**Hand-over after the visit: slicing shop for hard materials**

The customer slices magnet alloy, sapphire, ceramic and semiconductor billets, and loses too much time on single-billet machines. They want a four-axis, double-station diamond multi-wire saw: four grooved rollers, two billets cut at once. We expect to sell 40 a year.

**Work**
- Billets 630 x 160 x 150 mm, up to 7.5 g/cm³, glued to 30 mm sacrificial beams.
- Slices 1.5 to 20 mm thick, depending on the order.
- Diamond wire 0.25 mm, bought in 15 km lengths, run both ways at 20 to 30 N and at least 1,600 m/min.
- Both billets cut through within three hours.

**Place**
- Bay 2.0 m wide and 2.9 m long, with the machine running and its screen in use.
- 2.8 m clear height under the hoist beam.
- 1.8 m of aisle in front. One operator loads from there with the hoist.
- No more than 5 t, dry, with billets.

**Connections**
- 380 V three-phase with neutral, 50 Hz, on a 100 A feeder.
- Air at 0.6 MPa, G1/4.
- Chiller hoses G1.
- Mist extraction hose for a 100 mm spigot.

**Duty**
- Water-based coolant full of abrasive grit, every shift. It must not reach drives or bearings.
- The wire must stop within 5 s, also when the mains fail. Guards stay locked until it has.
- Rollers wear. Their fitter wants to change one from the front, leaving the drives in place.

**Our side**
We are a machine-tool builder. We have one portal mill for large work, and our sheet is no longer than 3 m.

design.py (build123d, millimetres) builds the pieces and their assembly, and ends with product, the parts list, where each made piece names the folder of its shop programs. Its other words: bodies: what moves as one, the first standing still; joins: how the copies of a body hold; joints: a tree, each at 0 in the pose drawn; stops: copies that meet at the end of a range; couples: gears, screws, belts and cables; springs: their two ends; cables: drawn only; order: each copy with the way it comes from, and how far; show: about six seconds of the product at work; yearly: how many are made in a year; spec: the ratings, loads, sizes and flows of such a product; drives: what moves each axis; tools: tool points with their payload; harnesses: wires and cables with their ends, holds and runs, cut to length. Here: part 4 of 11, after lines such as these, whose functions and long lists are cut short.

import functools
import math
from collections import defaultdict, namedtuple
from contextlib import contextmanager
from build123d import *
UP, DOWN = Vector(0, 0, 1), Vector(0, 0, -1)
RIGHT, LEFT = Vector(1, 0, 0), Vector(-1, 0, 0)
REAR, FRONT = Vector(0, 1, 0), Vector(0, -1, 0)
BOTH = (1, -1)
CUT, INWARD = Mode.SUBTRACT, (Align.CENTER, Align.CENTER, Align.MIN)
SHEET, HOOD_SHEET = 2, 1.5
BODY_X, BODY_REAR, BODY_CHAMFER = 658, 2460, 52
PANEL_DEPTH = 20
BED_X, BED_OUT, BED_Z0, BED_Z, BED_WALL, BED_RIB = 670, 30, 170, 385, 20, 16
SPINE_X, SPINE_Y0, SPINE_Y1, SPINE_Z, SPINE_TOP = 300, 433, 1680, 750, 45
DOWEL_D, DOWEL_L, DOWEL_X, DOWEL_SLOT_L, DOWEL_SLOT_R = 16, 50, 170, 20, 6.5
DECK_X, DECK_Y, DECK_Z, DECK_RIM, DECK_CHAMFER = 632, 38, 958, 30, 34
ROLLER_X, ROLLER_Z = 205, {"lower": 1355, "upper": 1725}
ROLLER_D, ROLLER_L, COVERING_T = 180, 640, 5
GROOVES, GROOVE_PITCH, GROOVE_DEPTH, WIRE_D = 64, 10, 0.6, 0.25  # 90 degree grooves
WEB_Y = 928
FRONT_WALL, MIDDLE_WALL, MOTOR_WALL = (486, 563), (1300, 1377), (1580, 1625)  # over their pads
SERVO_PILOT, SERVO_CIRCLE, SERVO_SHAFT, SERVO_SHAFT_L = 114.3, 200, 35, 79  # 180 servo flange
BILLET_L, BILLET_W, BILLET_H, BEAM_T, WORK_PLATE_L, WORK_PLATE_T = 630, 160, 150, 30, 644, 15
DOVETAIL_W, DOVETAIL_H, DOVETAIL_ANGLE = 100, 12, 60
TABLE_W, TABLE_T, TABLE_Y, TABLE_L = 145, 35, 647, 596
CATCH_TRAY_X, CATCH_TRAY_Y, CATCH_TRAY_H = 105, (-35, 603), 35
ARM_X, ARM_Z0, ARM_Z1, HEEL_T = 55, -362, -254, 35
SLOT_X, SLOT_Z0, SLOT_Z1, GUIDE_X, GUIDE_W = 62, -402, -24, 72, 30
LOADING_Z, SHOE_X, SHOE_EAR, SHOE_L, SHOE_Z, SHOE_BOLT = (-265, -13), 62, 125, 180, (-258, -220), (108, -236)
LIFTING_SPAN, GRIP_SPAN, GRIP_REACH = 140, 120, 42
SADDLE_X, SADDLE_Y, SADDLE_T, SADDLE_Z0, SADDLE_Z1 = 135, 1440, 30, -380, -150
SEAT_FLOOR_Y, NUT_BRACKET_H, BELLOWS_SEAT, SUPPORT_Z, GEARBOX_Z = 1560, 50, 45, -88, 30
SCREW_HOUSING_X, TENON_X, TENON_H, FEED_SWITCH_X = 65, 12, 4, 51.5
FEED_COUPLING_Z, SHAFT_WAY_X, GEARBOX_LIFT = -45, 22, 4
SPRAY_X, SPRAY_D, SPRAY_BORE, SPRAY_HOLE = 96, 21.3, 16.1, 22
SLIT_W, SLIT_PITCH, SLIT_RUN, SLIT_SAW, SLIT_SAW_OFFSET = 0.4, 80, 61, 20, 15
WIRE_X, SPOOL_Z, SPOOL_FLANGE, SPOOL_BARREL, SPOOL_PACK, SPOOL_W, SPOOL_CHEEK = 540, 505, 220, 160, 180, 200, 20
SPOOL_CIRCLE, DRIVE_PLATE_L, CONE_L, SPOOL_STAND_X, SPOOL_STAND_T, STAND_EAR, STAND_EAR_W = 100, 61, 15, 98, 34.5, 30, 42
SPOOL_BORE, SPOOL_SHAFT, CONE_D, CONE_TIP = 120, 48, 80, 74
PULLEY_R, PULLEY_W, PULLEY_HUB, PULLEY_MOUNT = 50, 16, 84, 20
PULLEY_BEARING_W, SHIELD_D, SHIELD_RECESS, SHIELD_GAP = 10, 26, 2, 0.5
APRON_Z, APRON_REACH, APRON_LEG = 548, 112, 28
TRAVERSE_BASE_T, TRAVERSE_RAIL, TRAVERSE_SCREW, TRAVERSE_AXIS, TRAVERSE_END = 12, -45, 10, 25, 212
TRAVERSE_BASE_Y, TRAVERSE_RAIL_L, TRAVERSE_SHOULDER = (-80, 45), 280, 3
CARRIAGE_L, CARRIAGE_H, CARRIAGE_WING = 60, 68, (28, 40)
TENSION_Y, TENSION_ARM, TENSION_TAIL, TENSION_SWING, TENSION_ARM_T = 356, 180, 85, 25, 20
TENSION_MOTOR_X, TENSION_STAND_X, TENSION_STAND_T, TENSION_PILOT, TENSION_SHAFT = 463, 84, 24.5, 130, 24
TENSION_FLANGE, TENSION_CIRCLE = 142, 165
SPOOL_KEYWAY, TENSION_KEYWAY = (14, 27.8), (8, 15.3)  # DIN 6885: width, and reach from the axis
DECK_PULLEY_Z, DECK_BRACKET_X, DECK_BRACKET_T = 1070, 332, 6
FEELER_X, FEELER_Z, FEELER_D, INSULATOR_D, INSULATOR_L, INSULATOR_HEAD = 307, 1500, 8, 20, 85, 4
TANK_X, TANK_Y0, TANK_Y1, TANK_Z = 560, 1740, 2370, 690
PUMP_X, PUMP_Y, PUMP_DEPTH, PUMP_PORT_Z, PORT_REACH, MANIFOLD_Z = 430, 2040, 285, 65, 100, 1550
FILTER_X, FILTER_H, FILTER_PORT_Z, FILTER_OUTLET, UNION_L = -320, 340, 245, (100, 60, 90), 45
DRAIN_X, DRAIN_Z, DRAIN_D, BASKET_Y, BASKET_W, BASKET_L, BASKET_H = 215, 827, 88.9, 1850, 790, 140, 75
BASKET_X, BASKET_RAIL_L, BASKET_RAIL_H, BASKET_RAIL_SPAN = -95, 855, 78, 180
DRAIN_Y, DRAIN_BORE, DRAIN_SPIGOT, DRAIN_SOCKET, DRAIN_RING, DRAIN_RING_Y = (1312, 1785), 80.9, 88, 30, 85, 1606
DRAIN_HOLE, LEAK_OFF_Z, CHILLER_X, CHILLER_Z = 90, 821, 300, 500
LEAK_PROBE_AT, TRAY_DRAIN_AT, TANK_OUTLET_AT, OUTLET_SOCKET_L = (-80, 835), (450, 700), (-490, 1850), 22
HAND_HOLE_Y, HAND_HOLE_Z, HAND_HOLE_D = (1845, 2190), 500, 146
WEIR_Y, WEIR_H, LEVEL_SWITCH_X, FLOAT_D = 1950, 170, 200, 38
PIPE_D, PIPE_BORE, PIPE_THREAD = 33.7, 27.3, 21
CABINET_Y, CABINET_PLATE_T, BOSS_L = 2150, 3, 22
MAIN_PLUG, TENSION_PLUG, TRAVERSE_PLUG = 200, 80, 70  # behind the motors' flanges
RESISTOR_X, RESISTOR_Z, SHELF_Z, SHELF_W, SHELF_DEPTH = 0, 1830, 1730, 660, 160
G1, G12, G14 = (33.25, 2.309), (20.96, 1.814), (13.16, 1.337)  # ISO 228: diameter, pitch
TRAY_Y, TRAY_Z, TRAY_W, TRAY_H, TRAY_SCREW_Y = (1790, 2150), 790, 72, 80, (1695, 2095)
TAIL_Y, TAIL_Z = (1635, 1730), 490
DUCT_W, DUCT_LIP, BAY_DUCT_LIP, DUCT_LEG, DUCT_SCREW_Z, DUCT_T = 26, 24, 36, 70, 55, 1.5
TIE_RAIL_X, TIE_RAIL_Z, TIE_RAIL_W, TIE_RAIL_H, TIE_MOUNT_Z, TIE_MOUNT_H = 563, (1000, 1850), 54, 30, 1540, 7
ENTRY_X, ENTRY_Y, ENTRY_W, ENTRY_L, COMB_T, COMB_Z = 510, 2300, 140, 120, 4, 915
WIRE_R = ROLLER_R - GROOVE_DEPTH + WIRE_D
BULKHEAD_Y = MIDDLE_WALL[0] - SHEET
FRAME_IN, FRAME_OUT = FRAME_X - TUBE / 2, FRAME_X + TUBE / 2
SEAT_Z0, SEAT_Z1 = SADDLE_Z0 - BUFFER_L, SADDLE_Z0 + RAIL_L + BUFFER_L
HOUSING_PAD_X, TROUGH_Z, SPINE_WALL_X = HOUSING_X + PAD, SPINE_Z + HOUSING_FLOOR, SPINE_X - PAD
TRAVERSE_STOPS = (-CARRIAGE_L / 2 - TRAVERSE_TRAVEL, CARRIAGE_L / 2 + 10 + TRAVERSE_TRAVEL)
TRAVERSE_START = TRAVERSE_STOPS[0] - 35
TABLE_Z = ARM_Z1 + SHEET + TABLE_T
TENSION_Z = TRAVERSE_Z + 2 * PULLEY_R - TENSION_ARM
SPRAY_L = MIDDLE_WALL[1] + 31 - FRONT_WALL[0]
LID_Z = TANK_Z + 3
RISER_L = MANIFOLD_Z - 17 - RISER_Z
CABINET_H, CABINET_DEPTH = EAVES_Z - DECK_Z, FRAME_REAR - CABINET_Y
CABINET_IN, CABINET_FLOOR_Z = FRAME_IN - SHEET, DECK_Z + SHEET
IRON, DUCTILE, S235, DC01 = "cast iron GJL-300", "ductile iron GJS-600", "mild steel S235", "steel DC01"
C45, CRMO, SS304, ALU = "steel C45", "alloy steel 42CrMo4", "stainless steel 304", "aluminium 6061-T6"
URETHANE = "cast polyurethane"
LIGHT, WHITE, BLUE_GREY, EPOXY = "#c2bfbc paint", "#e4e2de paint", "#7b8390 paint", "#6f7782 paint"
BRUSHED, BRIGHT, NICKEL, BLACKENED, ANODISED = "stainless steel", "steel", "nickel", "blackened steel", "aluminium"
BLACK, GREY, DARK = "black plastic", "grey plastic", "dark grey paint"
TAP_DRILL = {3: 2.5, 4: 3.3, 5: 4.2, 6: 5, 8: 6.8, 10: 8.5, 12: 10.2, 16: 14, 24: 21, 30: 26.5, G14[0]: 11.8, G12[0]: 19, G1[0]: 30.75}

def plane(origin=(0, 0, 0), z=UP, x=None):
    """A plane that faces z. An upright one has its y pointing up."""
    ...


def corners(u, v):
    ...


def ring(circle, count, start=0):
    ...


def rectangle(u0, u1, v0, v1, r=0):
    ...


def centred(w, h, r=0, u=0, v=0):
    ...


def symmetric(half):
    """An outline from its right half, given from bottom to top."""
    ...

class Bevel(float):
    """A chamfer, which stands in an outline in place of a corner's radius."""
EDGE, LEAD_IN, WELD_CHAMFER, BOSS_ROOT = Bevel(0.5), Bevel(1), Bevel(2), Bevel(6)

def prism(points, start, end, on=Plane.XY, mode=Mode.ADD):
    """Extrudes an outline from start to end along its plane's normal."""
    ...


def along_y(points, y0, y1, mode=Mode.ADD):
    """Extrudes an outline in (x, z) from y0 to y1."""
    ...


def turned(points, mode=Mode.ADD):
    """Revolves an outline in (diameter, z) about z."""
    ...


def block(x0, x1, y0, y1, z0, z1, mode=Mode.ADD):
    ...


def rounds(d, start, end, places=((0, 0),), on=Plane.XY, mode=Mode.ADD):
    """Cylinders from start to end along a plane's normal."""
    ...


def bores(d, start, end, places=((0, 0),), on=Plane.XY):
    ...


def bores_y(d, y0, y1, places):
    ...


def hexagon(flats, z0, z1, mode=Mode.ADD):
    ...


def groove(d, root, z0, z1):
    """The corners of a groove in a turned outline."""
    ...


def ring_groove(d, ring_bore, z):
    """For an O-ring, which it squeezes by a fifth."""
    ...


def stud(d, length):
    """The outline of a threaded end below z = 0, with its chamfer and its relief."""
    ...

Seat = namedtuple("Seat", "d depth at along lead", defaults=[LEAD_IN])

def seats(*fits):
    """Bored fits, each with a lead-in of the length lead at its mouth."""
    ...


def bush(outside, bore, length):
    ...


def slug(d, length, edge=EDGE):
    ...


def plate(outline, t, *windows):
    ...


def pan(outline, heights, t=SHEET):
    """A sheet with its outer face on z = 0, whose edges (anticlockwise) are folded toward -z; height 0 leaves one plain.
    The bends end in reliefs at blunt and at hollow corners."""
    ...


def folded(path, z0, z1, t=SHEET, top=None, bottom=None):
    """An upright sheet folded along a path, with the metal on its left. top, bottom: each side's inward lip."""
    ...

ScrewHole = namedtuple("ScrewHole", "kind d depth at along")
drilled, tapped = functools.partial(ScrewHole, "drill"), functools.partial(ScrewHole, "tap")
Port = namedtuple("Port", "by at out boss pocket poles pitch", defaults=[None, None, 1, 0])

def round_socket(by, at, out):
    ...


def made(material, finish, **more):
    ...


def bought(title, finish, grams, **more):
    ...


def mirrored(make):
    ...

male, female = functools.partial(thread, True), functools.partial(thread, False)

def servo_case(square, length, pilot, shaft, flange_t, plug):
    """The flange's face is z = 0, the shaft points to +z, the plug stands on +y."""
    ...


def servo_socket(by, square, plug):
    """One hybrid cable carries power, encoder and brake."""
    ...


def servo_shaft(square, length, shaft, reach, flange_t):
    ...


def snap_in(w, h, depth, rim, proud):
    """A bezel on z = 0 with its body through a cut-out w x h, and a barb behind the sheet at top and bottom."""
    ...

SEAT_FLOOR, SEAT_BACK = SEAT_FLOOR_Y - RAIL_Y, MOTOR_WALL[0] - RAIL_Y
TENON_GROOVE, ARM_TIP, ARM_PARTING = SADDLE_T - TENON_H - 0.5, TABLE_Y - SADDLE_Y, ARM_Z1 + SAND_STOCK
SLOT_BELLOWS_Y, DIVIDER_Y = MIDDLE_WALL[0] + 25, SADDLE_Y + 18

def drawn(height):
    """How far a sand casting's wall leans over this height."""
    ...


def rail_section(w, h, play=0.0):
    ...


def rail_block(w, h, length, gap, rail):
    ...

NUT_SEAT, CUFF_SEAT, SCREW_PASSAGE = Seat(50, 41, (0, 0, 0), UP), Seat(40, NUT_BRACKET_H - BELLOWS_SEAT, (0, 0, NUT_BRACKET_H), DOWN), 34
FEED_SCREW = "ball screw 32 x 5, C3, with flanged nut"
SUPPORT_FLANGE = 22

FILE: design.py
@bought(FEED_SCREW, BRIGHT, 2000)
def make_feed_screw():
    with BuildPart() as p:
        shoulder = SUPPORT_Z - SUPPORT_FLANGE
        turned([(0, SEAT_Z0), (32, SEAT_Z0), (32, shoulder), (20, shoulder), (20, -45), (17, -45), (17, -20), (0, -20)])
    return p.part


@bought(FEED_SCREW, BRIGHT, 700)
def make_feed_nut():
    with BuildPart() as p:
        turned([(32.1, -12), (80, -12), (80, 0), (49.96, 0), (49.96, 40), (32.1, 40)])
        block(-40, 40, -31, 31, -12, 40, Mode.INTERSECT)
    return p.part


FEED_SUPPORT = "fixed support bearing unit FK20 with locknut"


@bought(FEED_SUPPORT, BLACKENED, 900)
def make_feed_support():
    with BuildPart() as p:
        prism(centred(68, 68, 8), -SUPPORT_FLANGE, 0)
        rounds(56.96, 0, 30)
        bores(30.1, -SUPPORT_FLANGE, 30)
        bores(38.1, -10.05, 18.05)
    return p.part


@bought(FEED_SUPPORT, BRIGHT, 250)
def make_feed_support_inner():
    with BuildPart() as p:
        turned([(20, -SUPPORT_FLANGE), (30, -SUPPORT_FLANGE), (30, -10), (38, -10), (38, 18), (30, 18), (30, 41), (20, 41)])
    return p.part


SUPPORT_SEAT, GEARBOX_SEAT = Seat(57, 30, (0, 0, 0), UP), Seat(60, 15, (0, 0, GEARBOX_Z - SUPPORT_Z), DOWN)


@made(C45, BLACKENED)
def make_screw_housing():
    """Holds the screw's support and the gearbox in line, with a window for the coupling and a way out for the gearbox's shaft."""
    with BuildPart() as p:
        h = GEARBOX_Z - SUPPORT_Z
        along_y(rectangle(-SCREW_HOUSING_X, SCREW_HOUSING_X, 0, h, LEAD_IN), -43, SEAT_FLOOR)
        along_y(rectangle(-42, 42, SUPPORT_SEAT.depth, h - GEARBOX_SEAT.depth, 11), -43, SEAT_FLOOR, CUT)
        block(-SHAFT_WAY_X, SHAFT_WAY_X, 0, SEAT_FLOOR, h - GEARBOX_SEAT.depth, h, CUT)
        seats(SUPPORT_SEAT, GEARBOX_SEAT)
    return p.part


@bought("bellows coupling 40 x 60, clamp hub 17 and split hub 20 for radial fitting, 30 N m", ANODISED, 130)
def make_feed_coupling():
    with BuildPart() as p:
        turned([(17, 0), (40, 0), (40, 20), (34, 20), (34, 40), (40, 40), (40, 60), (20, 60), (20, 30), (17, 30)])
        block(-20, 20, 0, 20, 40, 60, CUT)
    return p.part


@bought("half shell of the bellows coupling's split hub, with its two clamp screws", ANODISED, 30)
def make_coupling_shell():
    with BuildPart() as p:
        turned(rectangle(20, 40, 40, 60))
        block(-20, 20, -20, 0, 40, 60, CUT)
    return p.part


FEED_SERVO = "AC servo motor 380 V 0.4 kW, 1.27 N m, with brake, encoder and right-angle planetary gearbox 40:1"


@bought(FEED_SERVO, "black paint", 5200, ports={"socket": round_socket("M17 9", (0, 215, 75), REAR)})
def make_feed_motor_case():
    with BuildPart() as p:
        prism(centred(85, 85, 6), 0, 10)
        rounds(76, 10, 112)
        rounds(59.96, -3, 0)
        along_y(centred(60, 60, 8, 0, 75), 0, 215)
        bores(20.1, -3, 10)
        bores(40.2, 9.9, 40.1)
    return p.part


@bought(FEED_SERVO, BRIGHT, 400)
def make_feed_motor_shaft():
    with BuildPart() as p:
        turned([(0, -36), (20, -36), (20, 10), (40, 10), (40, 40), (0, 40)])
    return p.part


def pleats(inner, outer, length, folds):
    """One side of a concertina, from bottom to top."""
    return [(outer if k % 2 else inner, length * k / (2 * folds)) for k in range(2 * folds + 1)]


SCREW_BELLOWS_L = SUPPORT_Z - SUPPORT_FLANGE - SADDLE_Z0 - BELLOWS_SEAT


@bought("round bellows 36 x 60 with a cuff, coated fabric, 35 to 225 long", "black rubber", 60, material="rubber CR")
def make_screw_bellows():
    with BuildPart() as p:
        cuff = CUFF_SEAT.depth + 1
        outside, inside = ([(d, 0), *((u, cuff + z) for u, z in pleats(d, d + 20, SCREW_BELLOWS_L - cuff, 10))] for d in (CUFF_SEAT.d, 36))
        turned(outside + inside[::-1])
    return p.part


def slot_cover(length, fixed):
    """Its edges run in the housing's guides. Each end plate has a tab: flat for the arm, and at the end z = fixed turned out for the wall."""
    x, wall = GUIDE_X - 2, BULKHEAD_Y - SLOT_BELLOWS_Y
    with BuildPart() as p:
        prism(pleats(-8, 12, length, 10) + pleats(-12, 8, length, 10)[::-1], -x, x, Plane.YZ)
        for z in (0, length - SHEET):
            prism(symmetric([(15, wall), (15, -12), (x, -12), (x, 12)]), z, z + SHEET)
        along_y(rectangle(-x, x, 0, length, 8), wall, 12, Mode.INTERSECT)
        s = 1 if fixed else -1
        block(-15, 15, wall - SHEET, wall, fixed - s * SHEET, fixed + s * 20)
    return p.part


@bought("flat bellows 140 x 24, coated fabric with stainless end plates, 40 to 230 long, drawn open", "black rubber", 210, material="rubber CR")
def make_upper_slot_bellows():
    return slot_cover(SLOT_Z1 - ARM_Z1, SLOT_Z1 - ARM_Z1)


@bought("flat bellows 140 x 24, coated fabric with stainless end plates, 40 to 230 long, drawn shut", "black rubber", 210, material="rubber CR")
def make_lower_slot_bellows():
    return slot_cover(ARM_Z0 - SLOT_Z0, 0)


@made("foam", "black rubber")
def make_slot_wiper():
    """Shuts the guide beside the arm, between the two bellows."""
    lean = drawn(ARM_PARTING - SADDLE_Z0) / (ARM_PARTING - SADDLE_Z0)
    return plate([*((ARM_X - lean * (ARM_PARTING - z), z) for z in (ARM_Z1, ARM_Z0)), (GUIDE_X, ARM_Z0), (GUIDE_X, ARM_Z1)], 20)


@made(SS304, BRUSHED)
def make_catch_tray():
    """Catches broken slices and drains at its open front. It is drawn upside down."""
    with BuildPart() as p:
        pan(rectangle(-CATCH_TRAY_X, CATCH_TRAY_X, *CATCH_TRAY_Y), [0, *[CATCH_TRAY_H] * 3])
    return p.part


def flank(z, play=0.0):
    """Half the dovetail's width at the height z."""
    return DOVETAIL_W / 2 - play - (z + DOVETAIL_H) / math.tan(math.radians(DOVETAIL_ANGLE))


TONGUE_L, TONGUE_PLAY, TONGUE_PROUD, TONGUE_LAND, CLAMP_T = TABLE_L - 30, 0.1, 1, 1.5 - DOVETAIL_H, 19
TABLE_DOVETAIL = symmetric([(flank(-DOVETAIL_H), -DOVETAIL_H), (flank(-1), -1), (flank(-1), 0)])
TONGUE = symmetric([(flank(max(z, TONGUE_LAND), TONGUE_PLAY), z) for z in (TONGUE_LAND - 1, TONGUE_LAND, 0)])
TONGUE_LEADS = [[(s * x, TONGUE_L + y) for x, y in ((30, 15), (55, -45), (75, -45), (75, 15))] for s in BOTH]
PLATE_END = WEB_Y - TABLE_Y + WORK_PLATE_L / 2
PLATE_LEAD = [(PLATE_END - 16, -1), (PLATE_END + 4, -1), (PLATE_END + 4, 4)]


@made("stainless steel 420", BRUSHED)
def make_table():
    with BuildPart() as p:
        block(-TABLE_W / 2, TABLE_W / 2, 0, TABLE_L, -TABLE_T, 0)
        along_y(TABLE_DOVETAIL, 0, TABLE_L, CUT)
    return p.part


@made(SS304, BRUSHED)
def make_plate_stop():
    return plate(centred(70, TABLE_L - TONGUE_L, 2), DOVETAIL_H - 1)


PLATE_EYES = [tapped(8, 16, (s * BILLET_W / 2, WEB_Y - TABLE_Y + e * LIFTING_SPAN / 2, WORK_PLATE_T / 2), LEFT * s) for s, e in corners(1, 1)]


@made(SS304, BRUSHED, holes=PLATE_EYES)
def make_work_plate():
    """Its tongue stands proud of the table's end, so that the clamp pushes it against the stop. The hoist's four swivel eyes screw into its sides."""
    with BuildPart() as p:
        prism(centred(BILLET_W, WORK_PLATE_L, v=WEB_Y - TABLE_Y), 0, WORK_PLATE_T)
        along_y(TONGUE, -TONGUE_PROUD, TONGUE_L)
        for outline in TONGUE_LEADS:
            prism(outline, -DOVETAIL_H, 0, mode=CUT)
        prism(PLATE_LEAD, -BILLET_W, BILLET_W, Plane.YZ, CUT)
    return p.part


SHOE_FLOOR = TABLE_Z + TONGUE_LAND - 1
SHOE_WAY = symmetric([(DOVETAIL_W / 2 + 7, -SHOE_L), (DOVETAIL_W / 2, 25 - SHOE_L), (DOVETAIL_W / 2, 0)])


@made(ALU, ANODISED)
def make_loading_shoe():
    """Before each loading window. The hoist sets the work down with its centre of mass 70 inside the tip; the shoe then carries it into the lowered table's dovetail."""
    with BuildPart() as p:
        prism(symmetric([(SHOE_X, -SHOE_L, 2), (SHOE_X, -20, 11), (SHOE_EAR, -20, 3), (SHOE_EAR, 0)]), *SHOE_Z)
        prism(SHOE_WAY, SHOE_FLOOR, SHOE_Z[1], mode=CUT)
    return p.part


@made(SS304, BRUSHED)
def make_plate_clamp():
    with BuildPart() as p:
        along_y(rectangle(-35, 35, 1 - TABLE_T, -1, 2), -CLAMP_T, 0)
        block(-35, 35, -TONGUE_PROUD, 0, 5 - TABLE_T, 0, CUT)  # leaves a heel, which bears on the table
    return p.part


@bought("sacrificial graphite beam 630 x 160 x 30", "#303030 plastic", 5400, material="graphite")
def make_beam():
    return plate(centred(BILLET_W, BILLET_L), BEAM_T)


@bought("silicon billet 630 x 160 x 150", "#565b66 plastic", 35200)
def make_billet():
    return plate(centred(BILLET_W, BILLET_L), BILLET_H)


@bought("inductive limit switch 24 V, flat 28 x 10 x 16, with lead", "yellow plastic", 20, ports={"lead": Port("lead", (14, 0, 8), RIGHT)})
def make_limit_switch():
    return plate(centred(28, 10, 1), 16)


@bought("electric grease pump 24 V 20 W, 0.4 L, two outlets, with level switch", GREY, 1400, ports={"socket": round_socket("M12 4", (45, 22, 35), RIGHT)})
def make_grease_pump():
    with BuildPart() as p:
        prism(centred(130, 80, 6), 0, 5)
        prism(centred(90, 70, 6), 5, 95)
        rounds(80, -125, -35, [(0, 52)], Plane.XZ)
    return p.part


@bought("progressive grease divider, five outlets", NICKEL, 300)
def make_grease_divider():
    return plate(centred(70, 22, 2), 25)


# ================================================================ wire units

SPOOL_SEAT, SPOOL_PASSAGE = Seat(SERVO_PILOT, 5, (0, 0, 0), UP), CONE_D + 10
TENSION_SEAT, TENSION_PASSAGE = Seat(TENSION_PILOT, 5, (0, 0, 0), UP), 50


def motor_stand(half, height, top, t, pilot, shaft_hole):
    """A plate on edge, with an ear each side for the bolts into the bed. The origin is on the motor's axis."""
    with BuildPart() as p:
        ear = STAND_EAR - height
        prism(symmetric([(half + STAND_EAR_W, -height), (half + STAND_EAR_W, ear, 3), (half, ear, 11), (half, top, 15)]), 0, t)
        bores(shaft_hole, 0, t)
        seats(pilot)
    return p.part


@made(S235, EPOXY)
def make_spool_stand():
    return motor_stand(SPOOL_STAND_X, SPOOL_Z - BED_Z, 95, SPOOL_STAND_T, SPOOL_SEAT, SPOOL_PASSAGE)


@made(C45, BLACKENED)
def make_drive_plate():
    """Keyed on the motor's shaft; its cone centres the spool, which lies on z = 0."""
    with BuildPart() as p:
        (w, reach), end = SPOOL_KEYWAY, -DRIVE_PLATE_L
        turned([(SPOOL_SHAFT, end, LEAD_IN), (CONE_D, end, LEAD_IN), (CONE_D, -22, 3), (150, -22, LEAD_IN), (150, 0, LEAD_IN),
                (CONE_D, 0), (CONE_TIP, CONE_L), (SPOOL_SHAFT, CONE_L, EDGE)])
        block(0, reach, -w / 2, w / 2, end, CONE_L, CUT)
    return p.part


@made(CRMO, NICKEL, holes=[drilled(3, SPOOL_CHEEK, (SPOOL_BARREL / 2 + 3, 0, 2 * SPOOL_CHEEK + SPOOL_W), DOWN)])  # anchors the wire
def make_spool():
    """Its cone is 0.02 tight, so that it seats before the face does. Wire at 39 N presses the barrel's bore with 270 MPa, both packs with 460."""
    with BuildPart() as p:
        a, b, end, hub = SPOOL_CHEEK, SPOOL_CHEEK + SPOOL_W, 2 * SPOOL_CHEEK + SPOOL_W, SPOOL_BARREL + 16
        outside = [(hub, 0), (SPOOL_FLANGE, a - 8), (SPOOL_FLANGE, a, LEAD_IN), (SPOOL_BARREL, a), (SPOOL_BARREL, b),
                   (SPOOL_FLANGE, b, LEAD_IN), (SPOOL_FLANGE, b + 8), (hub, end)]
        turned([(CONE_D - 0.02, 0, LEAD_IN), *outside, (SPOOL_BORE, end, LEAD_IN), (SPOOL_BORE, CONE_L, 1.5), (CONE_TIP - 0.02, CONE_L)])
    return p.part


@bought("diamond wire 0.25, 15 km", "#8a8668 paint", 5800, material="spring steel")
def make_wire_pack():
    return bush(SPOOL_PACK - WIRE_D, SPOOL_BARREL, SPOOL_W)


AXLE_FLATS, AXLE_STUD, AXLE_NECK, AXLE_HEAD, POST_FLATS = 27, 18, 4, 5, 27
SHIELD_Z, HEXAGON_Z, RING_SHOULDER = PULLEY_W / 2 - SHIELD_RECESS + SHIELD_GAP, PULLEY_MOUNT + PULLEY_W / 2 + 1, 15


@made(SS304, BRUSHED, threads=[male(10, AXLE_NECK, -AXLE_STUD)])
def make_pulley_axle():
    """Clamps the bearing's inner ring on the shield. Its head runs in the hub's outer recess as a labyrinth."""
    with BuildPart() as p:
        face, head = PULLEY_MOUNT + PULLEY_BEARING_W / 2, PULLEY_MOUNT + SHIELD_Z
        tip = [(d, z + AXLE_NECK, *edge) for d, z, *edge in stud(10, AXLE_STUD + AXLE_NECK)]
        turned([*tip, (11.99, AXLE_NECK, EDGE), (11.99, face), (RING_SHOULDER, face), (RING_SHOULDER, head), (SHIELD_D, head), (SHIELD_D, HEXAGON_Z), (0, HEXAGON_Z)])
        hexagon(AXLE_FLATS, HEXAGON_Z, HEXAGON_Z + AXLE_HEAD)
    return p.part


@made(ALU, ANODISED)
def make_pulley_shield():
    """Spaces the pulley from its mount, and runs in the hub's inner recess as a labyrinth."""
    with BuildPart() as p:
        face, top = PULLEY_MOUNT - PULLEY_BEARING_W / 2, PULLEY_MOUNT - SHIELD_Z
        turned([(12.1, 0), (SHIELD_D, 0), (SHIELD_D, top), (RING_SHOULDER, top), (RING_SHOULDER, face), (12.1, face)])
    return p.part


PULLEY_BEARING = "stainless double-row ball bearing S3901-2RS, 12 x 24 x 10, two contact seals, waterproof grease"


@bought(PULLEY_BEARING, BRUSHED, 7)
def make_pulley_bearing_inner():
    with BuildPart() as p:
        w = PULLEY_BEARING_W
        turned([(12, 0), (15.8, 0), *groove(15.8, 20, 2, w - 2), (15.8, w), (12, w)])
    return p.part


@bought(PULLEY_BEARING, BRUSHED, 10)
def make_pulley_bearing_outer():
    with BuildPart() as p:
        w = PULLEY_BEARING_W
        turned([(20.5, 0), (24, 0), (24, w), (20.5, w), (15.9, w - 1), *groove(15.9, 20.1, w - 1.95, 1.95), (15.9, 1)])
    return p.part


HUB_WEB, HUB_WEB_T = (42, 68), 4


@made(ALU, ANODISED, holes=[drilled(10, HUB_WEB_T, (x, y, HUB_WEB_T / 2), DOWN) for x, y in ring(sum(HUB_WEB) / 2, 8)])
def make_pulley_hub():
    with BuildPart() as p:
        side, web, (inner, outer) = PULLEY_W / 2, HUB_WEB_T / 2, HUB_WEB
        slope = 2 * (side - web)
        floor, ring_face, recess = side - SHIELD_RECESS, -PULLEY_BEARING_W / 2, SHIELD_D + 2 * SHIELD_GAP
        half = [(recess, floor), (recess, side), (inner - slope, side), (inner, web), (outer, web), (outer + slope, side), (PULLEY_HUB, side, EDGE)]
        seat = [(21, -floor), (21, ring_face), (23.98, ring_face), (23.98, floor, EDGE)]
        turned(half + [(d, -z, *edge) for d, z, *edge in half[::-1]] + seat)
    return p.part


@made(URETHANE, "#c98a2b plastic")
def make_pulley_rim():
    """The wire lies on the rounded root of its 90 degree groove."""
    with BuildPart() as p:
        side, apex, d, bore = PULLEY_W / 2, 2 * PULLEY_R - 0.6, 2 * PULLEY_R + 10, PULLEY_HUB + 0.1
        mouth = (d - apex) / 2
        turned([(bore, -side), (d, -side), (d, -mouth), (apex, 0, 0.4), (d, mouth), (d, side), (bore, side)])
    return p.part


# A traverse: x along the spool from the carriage's middle, y up from its pulley, z out from the base plate.
TRAVERSE_POST_L = WIRE_X - PULLEY_MOUNT - SPINE_X - TRAVERSE_BASE_T - CARRIAGE_H
TRAVERSE_BALL_SCREW = "ball screw 16 x 5, C5, with flanged nut"
TRAVERSE_SUPPORT = "support bearing unit BK12"
TRAVERSE_SERVO = "AC servo motor 380 V 0.1 kW, 0.32 N m, 40 flange, with encoder"


@made(ALU, ANODISED)
def make_traverse_base():
    with BuildPart() as p:
        prism(rectangle(TRAVERSE_START, TRAVERSE_END, *TRAVERSE_BASE_Y, 3), 0, TRAVERSE_BASE_T)
        prism(centred(TRAVERSE_RAIL_L, 6, 2, v=TRAVERSE_RAIL + 10.5), TRAVERSE_BASE_T, TRAVERSE_BASE_T + TRAVERSE_SHOULDER)  # the rail's shoulder
    return p.part


@bought("linear guide rail, size 15, 280 long", BRIGHT, 400)
def make_traverse_rail():
    with BuildPart() as p:
        along_y(rail_section(15, 15), -TRAVERSE_RAIL_L / 2, TRAVERSE_RAIL_L / 2)
    return p.part


@bought("linear guide ball block, size 15, with wipers and grease nipple", BRIGHT, 180)
def make_traverse_block():
    return rail_block(34, 28, CARRIAGE_L, 4.3, (15, 15))


CARRIAGE_SEAT = Seat(28, CARRIAGE_L, (CARRIAGE_L / 2, TRAVERSE_SCREW, TRAVERSE_AXIS), LEFT)


@made(ALU, ANODISED)
def make_carriage():
    """Holds the ball nut; its wing lies on the guide block."""
    with BuildPart() as p:
        y0, y1, y2, (under, over) = TRAVERSE_RAIL - 20, TRAVERSE_SCREW - 28, TRAVERSE_SCREW + 28, CARRIAGE_WING
        side = [(y0, under), (y1, under, 8.5), (y1, 3), (y2, 3), (y2, CARRIAGE_H), (y1, CARRIAGE_H), (y1, over, 8.5), (y0, over)]
        prism(side, -CARRIAGE_L / 2, CARRIAGE_L / 2, Plane.YZ)
        seats(CARRIAGE_SEAT)
    return p.part


@bought(TRAVERSE_BALL_SCREW, BRIGHT, 460)
def make_traverse_screw():
    with BuildPart() as p:
        a, b = TRAVERSE_STOPS
        turned([(0, a - 25), (12, a - 25), (12, a), (16, a), (16, b), (12, b), (12, b + 39), (10, b + 39), (10, b + 52), (0, b + 52)])
    return p.part


@bought(TRAVERSE_BALL_SCREW, BRIGHT, 190)
def make_traverse_nut():
    with BuildPart() as p:
        turned([(16.1, -40), (27.96, -40), (27.96, 0), (48, 0), (48, 10), (16.1, 10)])
        block(-24, 24, -20, 20, -40, 10, Mode.INTERSECT)
    return p.part


@bought(TRAVERSE_SUPPORT, BLACKENED, 360)
def make_traverse_support():
    with BuildPart() as p:
        block(-12.5, 12.5, -30, 30, 0, 33)
        block(-12.5, 12.5, -17, 17, 33, 43)
        bores(18.1, -12.5, 12.5, [(0, TRAVERSE_AXIS)], Plane.YZ)
        bores(23.1, -8.05, 8.05, [(0, TRAVERSE_AXIS)], Plane.YZ)
    return p.part


@bought(TRAVERSE_SUPPORT, BRIGHT, 40)
def make_traverse_support_inner():
    with BuildPart() as p:
        turned([(12, -12.5), (18, -12.5), (18, -8), (23, -8), (23, 8), (18, 8), (18, 12.5), (12, 12.5)])
    return p.part


@bought("jaw coupling 25 x 32, clamp hubs 10 and 8", ANODISED, 35)
def make_traverse_coupling():
    with BuildPart() as p:
        turned([(10, 0), (25, 0), (25, 32), (8, 32), (8, 16), (10, 16)])
    return p.part


TRAVERSE_MOTOR_SEAT = Seat(30, 8, (0, 0, 8), DOWN)


@made(ALU, ANODISED)
def make_traverse_motor_plate():
    with BuildPart() as p:
        prism(rectangle(-28, 28, 0.5 - TRAVERSE_AXIS - TRAVERSE_BASE_T, 24, 3), 0, TRAVERSE_MOTOR_SEAT.depth)
        seats(TRAVERSE_MOTOR_SEAT)
    return p.part


@bought(TRAVERSE_SERVO, "black paint", 420, ports=servo_socket("M17 9", 40, TRAVERSE_PLUG))
def make_traverse_motor_case():
    return servo_case(40, 100, 30, 8, 5, TRAVERSE_PLUG)


@bought(TRAVERSE_SERVO, BRIGHT, 100)
def make_traverse_motor_shaft():
    return servo_shaft(40, 100, 8, 25, 5)


@made(ALU, ANODISED, threads=[male(12, 0, -18)])
def make_traverse_post():
    with BuildPart() as p:
        hexagon(POST_FLATS, 0, TRAVERSE_POST_L)
        turned([*stud(12, 18), (0, 0)])
    return p.part


@made(SS304, BRUSHED)
def make_traverse_apron():
    """Slopes out from the spine to just under the pulley's post, and so hides rail and ball screw from the spool. x runs outward, y up."""
    with BuildPart() as p:
        folded([(APRON_REACH, APRON_REACH), (0, 0), (0, -APRON_LEG)], -TRAVERSE_END, -TRAVERSE_START, DUCT_T)
    return p.part


TENSION_SERVO = "AC servo motor 380 V 2.2 kW, 21 N m, 1000 rpm, 142 flange, with encoder"  # wire at 39 N takes two thirds of that
ARM_W, STOP_DROP, STOP_D, STOP_L = 24, 78, 32, 28
STOP_SPREAD = STOP_DROP * math.tan(math.radians(TENSION_SWING)) + (ARM_W + STOP_D) / 2 / math.cos(math.radians(TENSION_SWING))

@bought(TENSION_SERVO, "black paint", 11000, ports=servo_socket("M23 8", TENSION_FLANGE, TENSION_PLUG))
def make_tension_motor_case():
    return servo_case(TENSION_FLANGE, 230, TENSION_PILOT, TENSION_SHAFT, 12, TENSION_PLUG)


@bought(TENSION_SERVO, BRIGHT, 3400)
def make_tension_motor_shaft():
    with BuildPart() as p:
        add(servo_shaft(TENSION_FLANGE, 230, TENSION_SHAFT, 57, 12))
        block(-4, 4, 8, 15, 30, 55)  # key 8 x 7
    return p.part


@made(S235, EPOXY)
def make_tension_stand():
    return motor_stand(TENSION_STAND_X, TENSION_Z - BED_Z, 72, TENSION_STAND_T, TENSION_SEAT, TENSION_PASSAGE)


@made(URETHANE, "#c98a2b plastic")
def make_stop_buffer():
    """90 Shore A. It takes the arm's blow after a wire break: 1 J in 2 of travel, or 6 J with the motor unchecked in 4.5."""
    return bush(STOP_D, DOWEL_D + 0.1, STOP_L)


ARM_LUG_X, ARM_SLIT_W = 36, 2
ARM_SLIT = rectangle(0, ARM_LUG_X + 1, -ARM_SLIT_W / 2, ARM_SLIT_W / 2)
ARM_KEYWAY = rectangle(-TENSION_KEYWAY[0] / 2, TENSION_KEYWAY[0] / 2, 0, TENSION_KEYWAY[1])


@made(ALU, ANODISED)
def make_tension_arm():
    """Keyed on the motor's shaft; a screw across the slit clamps it free of play."""
    with BuildPart() as p:
        x, tip, tail = ARM_W / 2, TENSION_ARM + 12, -TENSION_TAIL - 20
        right = [(x, tail, 4), (x, -22, 6), (ARM_LUG_X, -22, 2), (ARM_LUG_X, 22, 2), (x, 22, 6), (x - 2, tip, 9)]
        left = [(2 - x, tip, 9), (-x, 36, 6), (-19, 14, 6), (-19, -14, 6), (-x, -36, 6), (-x, tail, 4)]
        prism(right + left, 0, TENSION_ARM_T)
        bores(TENSION_SHAFT, 0, TENSION_ARM_T)
        for outline in (ARM_SLIT, ARM_KEYWAY):
            prism(outline, 0, TENSION_ARM_T, mode=CUT)
    return p.part


@made(C45, NICKEL)
def make_counterweight():
    return slug(55, 32, LEAD_IN)


SENSOR_POST_L = WIRE_X - PULLEY_MOUNT - 50 - HOUSING_PAD_X


@made(C45, NICKEL)
def make_sensor_post():
    with BuildPart() as p:
        turned([(0, 0), (76, 0, EDGE), (76, 12, EDGE), (40, 12, 2), (40, SENSOR_POST_L, LEAD_IN), (0, SENSOR_POST_L)])
    return p.part


@bought("radial load cell 100 N, 24 V, with amplifier, stud M16", BRUSHED, 450, threads=[male(16, 0, -20)], ports={"socket": round_socket("M12 5", (25, 0, 20), RIGHT)})
def make_load_cell():
    with BuildPart() as p:
        turned([(0, -20), (16, -20), (16, 0), (50, 0), (50, 40), (24, 40), (24, 50), (0, 50)])
    return p.part


DECK_PULLEYS = [(WIRE_X - PULLEY_R, DECK_PULLEY_Z), (ROLLER_X + WIRE_R + PULLEY_R, DECK_PULLEY_Z + 2 * PULLEY_R)]


@made(SS304, BRUSHED)
def make_deck_bracket():
    """Carries the two pulleys between the hole in the deck and the web."""
    with BuildPart() as p:
        (x0, z0), (x1, z1) = [(round(x - DECK_BRACKET_X), z - DECK_Z - SHEET) for x, z in DECK_PULLEYS]
        outline = [(-18, 0), (50, 0), (50, 40), (x0 + 18, z0 - 18), (x0 + 18, z0 + 18), (x1 + 18, z1 + 18), (-18, z1 + 18)]
        pan(outline, [82] + [0] * 6, DECK_BRACKET_T)
    return p.part


FEELER_SEAT = 20  # of the rod's ends, inside the walls' outer faces


@made(SS304, BRUSHED)
def make_feeler_rod():
    """Lies 8 beside the web's upright run. A broken or slack wire strikes it and earths it."""
    return slug(FEELER_D, MIDDLE_WALL[1] - FRONT_WALL[0] - 2 * FEELER_SEAT - 1)


@made("acetal (POM)", "white plastic", holes=[ScrewHole("counterbore", FEELER_D + 0.1, INSULATOR_L - FEELER_SEAT, (0, 0, -INSULATOR_L), UP)])
def make_feeler_insulator():
    with BuildPart() as p:
        tight, free = INSULATOR_D + 0.08, INSULATOR_D - 0.2
        turned([(0, -INSULATOR_L), (free, -INSULATOR_L, LEAD_IN), (free, -FEELER_SEAT), (tight, 2 - FEELER_SEAT), (tight, 0), (28, 0),
                (28, INSULATOR_HEAD, EDGE), (0, INSULATOR_HEAD)])
    return p.part


# ================================================================ coolant

TANK_H, TANK_L = TANK_Z - BED_Z, TANK_Y1 - TANK_Y0


@made(SS304, BRUSHED)
def make_tank():
    """Front, floor and back in one sheet, with inward rims. x runs from its front, z across the machine."""
    with BuildPart() as p:
        folded([(25, TANK_H), (0, TANK_H), (0, 0), (TANK_L, 0), (TANK_L, TANK_H), (TANK_L - 25, TANK_H)], -TANK_X - 30, TANK_X + 30)
        bores(30, TANK_L - SHEET, TANK_L, [(CHILLER_Z - BED_Z, s * CHILLER_X) for s in BOTH], Plane.YZ)
        bores_y(30, 0, SHEET, [(TANK_OUTLET_AT[1] - TANK_Y0, TANK_OUTLET_AT[0])])
    return p.part


@made(SS304, BRUSHED)
def make_tank_end():
    return plate(rectangle(SHEET, TANK_L - SHEET, SHEET, TANK_H - SHEET, SHEET), SHEET)


@made(SS304, BRUSHED)
def make_tank_drain_end():
    with BuildPart() as p:
        add(make_tank_end.__wrapped__())
        bores(HAND_HOLE_D, 0, SHEET, [(y - TANK_Y0, HAND_HOLE_Z - BED_Z) for y in HAND_HOLE_Y])
    return p.part


@bought("stainless hand hole DN 150: weld ferrule, EPDM gasket, blank cover and clamp", BRUSHED, 2100, material=SS304)
def make_hand_hole():
    """One for each chamber, behind the service door, to rake and hose the sludge to the outlet."""
    with BuildPart() as p:
        d = HAND_HOLE_D
        turned([(d, 0), (d + 6, 0), (d + 6, 11), (d + 38, 11, 3), (d + 38, 31, 3), (d + 6, 31), (d + 6, 27), (0, 27), (0, 21), (d, 21)])
        block(-20, 20, d / 2 + 15, d / 2 + 45, 13, 29)  # the clamp's wing nut
    return p.part


@bought("stainless angle drain valve G1 on a nipple 200 long, with hose tail 25", BRUSHED, 950, material=SS304, threads=[male(G1, 0, -16)])
def make_tank_drain():
    """Reaches from the tank's floor through the bed to below the skirt."""
    with BuildPart() as p:
        axis = [(0, 235)]
        turned([(0, -16), (G1[0], -16, LEAD_IN), (G1[0], 0), (PIPE_D, 0), (PIPE_D, 184), (46, 184), (46, 258, 4), (0, 258)])
        rounds(27, 0, 100, axis, Plane.YZ)
        rounds(40, 20, 65, axis, Plane.YZ)
        block(36, 48, 17, 42, 215, 255)  # the wing handle, shut
        bores(PIPE_BORE, -16, 248)
        for x0, x1 in ((0, 32), (52, 100)):
            bores(22, x0, x1, axis, Plane.YZ)
    return p.part


@made(SS304, BRUSHED)
def make_tank_weir():
    """Grit settles in front of it; the pump draws what flows over. A notch lets both sides drain."""
    with BuildPart() as p:
        folded([(-20, WEIR_H), (0, WEIR_H), (0, 0)], SHEET - TANK_X, TANK_X - SHEET)
        block(-SHEET, SHEET, 0, 10, -TANK_X, 16 - TANK_X, CUT)
    return p.part


@bought("stainless float switch 24 V, low and high level, stem 250", BRUSHED, 380, ports={"socket": round_socket("M12 4", (0, 16, 25), REAR)})
def make_level_switch():
    with BuildPart() as p:
        buoy = [(10, -210), (FLOAT_D, -210, 8), (FLOAT_D, -175, 8), (10, -175)]
        turned([(0, -250), (10, -250), *buoy, (10, 0), (76, 0), (76, 4), (32, 4), (32, 40, 3), (0, 40)])
    return p.part


SOCKET_L = BODY_REAR + 5 - TANK_Y1


def weld_socket(length):
    with BuildPart() as p:  # G1, ISO 228
        bore = TAP_DRILL[G1[0]]
        turned([(bore, 0), (42, 0), (42, length, LEAD_IN), (bore, length, Bevel(1.8))])
    return p.part


@made(SS304, BRUSHED, holes=[tapped(G1[0], 22, (0, 0, SOCKET_L), DOWN)], threads=[female(G1, SOCKET_L, SOCKET_L - 22)])
def make_chiller_socket():
    return weld_socket(SOCKET_L)


@made(SS304, BRUSHED, holes=[tapped(G1[0], OUTLET_SOCKET_L, (0, 0, OUTLET_SOCKET_L), DOWN)], threads=[female(G1, OUTLET_SOCKET_L, 0)])
def make_outlet_socket():
    return weld_socket(OUTLET_SOCKET_L)


@made(SS304, BRUSHED)
def make_tank_lid():
    with BuildPart() as p:
        prism(rectangle(-TANK_X, TANK_X, 0, TANK_L, 5), 0, LID_Z - TANK_Z)
        prism(centred(BASKET_W - 4, BASKET_RAIL_SPAN - 10, 2, BASKET_X, BASKET_Y - TANK_Y0), 0, LID_Z - TANK_Z, mode=CUT)
        bores(132, 0, LID_Z - TANK_Z, [(PUMP_X, PUMP_Y - TANK_Y0)])
        bores(FLOAT_D + 4, 0, LID_Z - TANK_Z, [(LEVEL_SWITCH_X, PUMP_Y - TANK_Y0)])
    return p.part


@made(SS304, BRUSHED)
def make_chip_basket():
    """A slotted drawer for broken slices and wire; the fines pass, to settle in the tank. Choked, it spills through its windows into the tank."""
    with BuildPart() as p:
        x, depth = BASKET_L / 2, BASKET_H
        folded([(-x - 18, 0), (-x, 0), (-x, -depth), (x, -depth), (x, 0), (x + 18, 0)], -BASKET_W / 2, BASKET_W / 2)
        with Locations(*[(0, -depth, z) for z in range(20 - BASKET_W // 2, BASKET_W // 2 - 19, 15)]):
            Box(BASKET_L - 40, 3 * SHEET, 3, mode=CUT)
        with Locations(*[(-x, -22, (k - 2.5) * 125) for k in range(6)]):
            Box(3 * SHEET, 18, 110, mode=CUT)
    return p.part


@made(SS304, BRUSHED)
def make_basket_end():
    return plate(symmetric([(BASKET_L / 2 - SHEET, SHEET - BASKET_H, SHEET), (BASKET_L / 2 - SHEET, -SHEET)]), SHEET)


@made(SS304, BRUSHED)
def make_basket_rail():
    """A splash wall along the lid's opening. The basket's rim slides on its lip as far as the service door."""
    with BuildPart() as p:
        folded([(0, 0), (0, BASKET_RAIL_H), (-17, BASKET_RAIL_H)], -BASKET_RAIL_L / 2, BASKET_RAIL_L / 2)
    return p.part


@made(SS304, BRUSHED)
def make_basket_stop():
    return plate(rectangle(-BASKET_RAIL_SPAN / 2, BASKET_RAIL_SPAN / 2, 0, BASKET_RAIL_H), SHEET)


def side_port(way, z):
    """A G1 boss on a pump or filter that stands on the lid."""
    on = plane((0, 0, z), way)
    rounds(48, 0, PORT_REACH, on=on)
    bores(G1[0], PORT_REACH - 20, PORT_REACH, on=on)
    bores(27, 0, PORT_REACH - 20, on=on)


def port_thread(mouth, way):
    return female(G1, Vector(mouth), Vector(mouth) - way * 20)


@bought("immersion coolant pump 380 V 1.1 kW, 120 L/min at 2 bar, stainless", "#3d5a80 paint", 19000, threads=[port_thread((-PORT_REACH, 0, PUMP_PORT_Z), LEFT)],
        ports={"socket": round_socket("M17 4", (-40, -82, 235), LEFT)})
def make_pump():
    with BuildPart() as p:
        foot = -PUMP_DEPTH
        turned([(0, foot), (128, foot), (128, foot + 100), (70, foot + 110), (70, 0), (180, 0), (180, 12), (100, 12), (100, 95), (140, 105), (140, 350, 15), (0, 350)])
        block(-40, 40, -105, -60, 190, 280)
        side_port(LEFT, PUMP_PORT_Z)
        bores(27, foot, PUMP_PORT_Z + 14)
    return p.part


@bought("stainless bag filter 50 micron, size 3, G1, 10 bar, clamped lid, inlet above the bag, outlet elbow below", BRUSHED, 7000,
        threads=[port_thread((PORT_REACH, 0, FILTER_PORT_Z), RIGHT), port_thread(FILTER_OUTLET, UP), female(G14, FILTER_H, FILTER_H - 13)])
def make_filter():
    with BuildPart() as p:
        h, (x, y, z) = FILTER_H, FILTER_OUTLET
        elbow = plane((0, 0, 45), (x, y, 0))
        turned([(0, 0), (180, 0), (180, 12), (130, 12), (130, h - 45), (150, h - 45), (150, h - 20), (130, h - 20), (30, h - 8), (30, h), (0, h)])
        block(-105, -70, -8, 8, h - 42, h - 23)  # the clamp's wing nut
        rounds(40, 0, math.hypot(x, y), on=elbow)
        rounds(48, 20, z, [(x, y)])
        side_port(RIGHT, FILTER_PORT_Z)
        bores(124, 20, h - 35)
        bores(26, 0, math.hypot(x, y), on=elbow)
        bores(28, 28, z, [(x, y)])
        bores(G1[0], z - 20, z, [(x, y)])
        bores(G14[0], h - 35, h)
    return p.part


@bought("stainless swivel union G1, crimped on hose 25", BRUSHED, 220, threads=[male(G1, 0, -16)])
def make_hose_union():
    with BuildPart() as p:
        turned([(0, -16), (G1[0], -16, LEAD_IN), (G1[0], 0), (37, 0), (37, UNION_L, LEAD_IN), (0, UNION_L)])
        hexagon(41, 0, 18)
        bores(24, -16, UNION_L)
    return p.part


def pipe_end(d, size, length, end, way):
    """The outline from a pipe's outside over its thread and run-out to its end, which looks toward way."""
    shoulder = end - way * (length + math.ceil(1.5 * size[1]))
    return [(d, shoulder - way), (size[0], shoulder), (size[0], end, Bevel(1.5))]


@made(SS304, BRUSHED, threads=[male(G1, 0, PIPE_THREAD), male(G1, RISER_L - PIPE_THREAD, RISER_L)])
def make_riser():
    with BuildPart() as p:
        turned([(PIPE_BORE, 0), *pipe_end(PIPE_D, G1, PIPE_THREAD, 0, -1)[::-1], *pipe_end(PIPE_D, G1, PIPE_THREAD, RISER_L, 1), (PIPE_BORE, RISER_L)])
    return p.part


@bought("flow and temperature switch G1, 24 V, stainless", BRUSHED, 800, threads=[male(G1, 0, -18), female(G1, 100, 80)],
        ports={"socket": round_socket("M12 4", (-45, 0, 45), LEFT)})
def make_flow_switch():
    with BuildPart() as p:
        turned([(0, -18), (G1[0], -18), (G1[0], 0), (48, 0), (48, 100), (0, 100)])
        block(-45, 0, -20, 20, 20, 70)
        bores(26, -18, 100)
        bores(G1[0], 80, 100)
    return p.part


VALVE_Y, MANIFOLD_X, MANIFOLD_TOP = 17, 35, 25
MANIFOLD_INLET = (0, 0, -MANIFOLD_X)
MANIFOLD_PORTS = [tapped(G1[0], 22, MANIFOLD_INLET, UP), drilled(TAP_DRILL[G1[0]], 46, MANIFOLD_INLET, UP),
                  *(drilled(TAP_DRILL[G12[0]], MANIFOLD_X + 1, (s * MANIFOLD_X, e * VALVE_Y, 0), LEFT * s) for s, e in corners(1, 1)),
                  *(tapped(G12[0], 16, (s * MANIFOLD_X, e * VALVE_Y, 0), LEFT * s) for s, e in corners(1, 1))]


@made(SS304, BRUSHED, holes=MANIFOLD_PORTS, threads=[female(G1, -MANIFOLD_X, 22 - MANIFOLD_X)])
def make_manifold():
    with BuildPart() as p:
        prism(centred(2 * MANIFOLD_X, 2 * MANIFOLD_X, LEAD_IN), -MANIFOLD_X, MANIFOLD_TOP)
    return p.part


@bought("pressure gauge 63, 0 to 6 bar, G1/4, stainless", BRUSHED, 160, threads=[male(G14, 0, -11)])
def make_pressure_gauge():
    with BuildPart() as p:
        rounds(G14[0], -11, 0)
        hexagon(17, 0, 22)
        rounds(63, -14, 14, [(0, 50)], Plane.YZ)
        bores(4, -11, 10)
    return p.part


@bought("hose tail G1 for hose 25", NICKEL, 130, threads=[male(G1, 0, -16)])
def make_hose_tail():
    with BuildPart() as p:
        turned([(21, -16), (G1[0], -16, LEAD_IN), (G1[0], 0), (26, 0), (26, UNION_L, EDGE), (21, UNION_L)])
        hexagon(36, 0, 8)
        bores(21, 0, 8)
    return p.part


@bought("conductive level probe G1/4, 24 V, stainless", BRUSHED, 80, threads=[male(G14, 0, -11)], ports={"socket": round_socket("M12 4", (0, 0, UNION_L), UP)})
def make_leak_probe():
    """Stops the pump when slurry in the feeds' bay comes within 30 of the lower ball screw."""
    with BuildPart() as p:
        turned([(0, -60), (4, -60), (4, -11), (G14[0], -11), (G14[0], 0), (16, 0), (16, UNION_L, 2), (0, UNION_L)])
        hexagon(19, 0, 8)
    return p.part


@bought("stainless mini ball valve G1/2 with a swivel tail, crimped on hose 13", BRUSHED, 150, threads=[male(G12, 0, -12)])
def make_spray_valve():
    with BuildPart() as p:
        turned([(0, -12), (G12[0], -12), (G12[0], 0), (27, 0), (27, 45), (20, 45), (20, 70), (0, 70)])
        block(-4, 4, 10, 26, 12, 42)
        bores(12, -12, 70)
    return p.part


SLITS = [WEB_Y - ROLLER_L / 2 - FRONT_WALL[0] + (k + 0.5) * SLIT_PITCH for k in range(ROLLER_L // SLIT_PITCH)]


@made(SS304, BRUSHED, threads=[male(G12, SPRAY_L - 14, SPRAY_L)])
def make_spray_bar():
    """Its slit lays 30 L/min at 2 m/s as a curtain across the whole web. The bridges that keep the slit's width taper to 1, and lie between wires."""
    with BuildPart() as p:
        turned([(SPRAY_BORE, 0), (SPRAY_D, 0, EDGE), *pipe_end(SPRAY_D, G12, 14, SPRAY_L, 1), (SPRAY_BORE, SPRAY_L)])
        with BuildSketch(Plane.YZ), Locations(*[(-SLIT_SAW_OFFSET, z) for z in SLITS]):
            SlotCenterToCenter(SLIT_RUN, SLIT_SAW, rotation=90)
        extrude(amount=SLIT_W / 2, both=True, mode=CUT)
    return p.part


@made(SS304, BRUSHED)
def make_spray_plug():
    """Its chamfer takes the weld, which is dressed flush. The bracket's screw clamps it at the bar's aim."""
    return slug(SPRAY_BORE - 0.1, 24, WELD_CHAMFER)


@made(SS304, BRUSHED)
def make_spray_bracket():
    return plate(centred(2 * SPRAY_X + 18, 18, 8), 3)


@bought("stainless elbow G1/2 with a swivel tail, crimped on hose 13", BRUSHED, 110, threads=[female(G12, 0, 12)])
def make_spray_elbow():
    with BuildPart() as p:
        rounds(27, 0, 31)
        rounds(20, 0, 45, [(0, 20)], Plane.YZ)
        bores(G12[0], 0, 12)
        bores(15, 0, 27)
        bores(12, 0, 45, [(0, 20)], Plane.YZ)
    return p.part


DRAIN_L = DRAIN_Y[1] - DRAIN_Y[0]


@made(SS304, BRUSHED)
def make_drain_pipe():
    """DN 80. Its spigot is bonded into the middle wall with retaining compound, against a shoulder. Its O-ring shuts the bore in the motor wall."""
    with BuildPart() as p:
        spigot = [(DRAIN_SPIGOT, 0, LEAD_IN), (DRAIN_SPIGOT, DRAIN_SOCKET + 2), (DRAIN_D, DRAIN_SOCKET + 6)]
        outside = [*spigot, *ring_groove(DRAIN_D, DRAIN_RING, DRAIN_RING_Y - DRAIN_Y[0]), (DRAIN_D, DRAIN_L, EDGE)]
        turned([(DRAIN_BORE, 0), *outside, (DRAIN_BORE, DRAIN_L)])
    return p.part


# ================================================================ cabinet and air

@made(DC01, LIGHT)
def make_cabinet():
    with BuildPart() as p:
        folded([(-FRAME_IN, CABINET_DEPTH), (-FRAME_IN, 0), (FRAME_IN, 0), (FRAME_IN, CABINET_DEPTH)], 0, CABINET_H - 1)
    return p.part


def cabinet_end(*windows):
    return plate(symmetric([(FRAME_IN - SHEET, SHEET, SHEET), (FRAME_IN - SHEET, CABINET_DEPTH)]), SHEET, *windows)


@made(DC01, LIGHT)
def make_cabinet_top():
    return cabinet_end()


@made(DC01, LIGHT)
def make_cabinet_floor():
    return cabinet_end(*[centred(ENTRY_W, ENTRY_L, 4, s * ENTRY_X, ENTRY_Y - CABINET_Y) for s in BOTH])


@made(DC01, LIGHT)
def make_splash_shelf():
    """Between the coolant manifold and the braking resistor above it."""
    with BuildPart() as p:
        pan(rectangle(-SHELF_W / 2, SHELF_W / 2, -SHELF_DEPTH, 0), PANEL_DEPTH)
    return p.part


@bought("snap-in brush cable entry 140 x 120, with a strain relief comb", BLACK, 120, material="PA6")
def make_cable_entry():
    """The comb parts the motor cables, behind it, from the signals."""
    with BuildPart() as p:
        snap_in(ENTRY_W, ENTRY_L, 10, 8, 4)
        prism(centred(ENTRY_W - 4, ENTRY_L - 4, 3), -10, 4, mode=CUT)
        prism(centred(ENTRY_W - 1, COMB_T), COMB_Z - 15 - CABINET_FLOOR_Z, 4)
    return p.part


@made("galvanised steel DX51D", "zinc steel")
def make_cable_tray():
    """Hangs from the waist rail by its long leg. Motor cables lie on its floor, signals on the leg; the bay's cables climb its tail. z runs forward."""
    top, (front, rear) = DECK_Z - TRAY_Z - 5, (TRAY_Y[0] - y for y in TAIL_Y)
    with BuildPart() as p:
        folded([(-TRAY_W, TRAY_H), (-TRAY_W, 0), (0, 0), (0, top)], TRAY_Y[0] - TRAY_Y[1], 0)
        prism([(10, 0), (top, 0), (top, front, 5), (TAIL_Z - TRAY_Z, front, 5), (TAIL_Z - TRAY_Z, rear, 5), (10, rear, 5)], -SHEET, 0, Plane.YZ)
    return p.part


@made("galvanised steel DX51D", "zinc steel")
def make_left_cable_tray():
    return mirrored(make_cable_tray)


@made(DC01, LIGHT)
def make_tie_rail():
    """Welded to the cabinet's front, for the cables of braking resistor and air set."""
    with BuildPart() as p:
        x = TIE_RAIL_W / 2
        folded([(-x, 0), (-x, -TIE_RAIL_H), (x, -TIE_RAIL_H), (x, 0)], *TIE_RAIL_Z)
    return p.part


@bought("cable tie mount with stud M5, stainless", BRUSHED, 12, threads=[male(5, 0, -8)])
def make_tie_mount():
    with BuildPart() as p:
        prism(centred(16, 14, 2), 0, TIE_MOUNT_H)
        rounds(5, -8, 0)
        block(-8, 8, -3, 3, 2, 4.5, CUT)
    return p.part
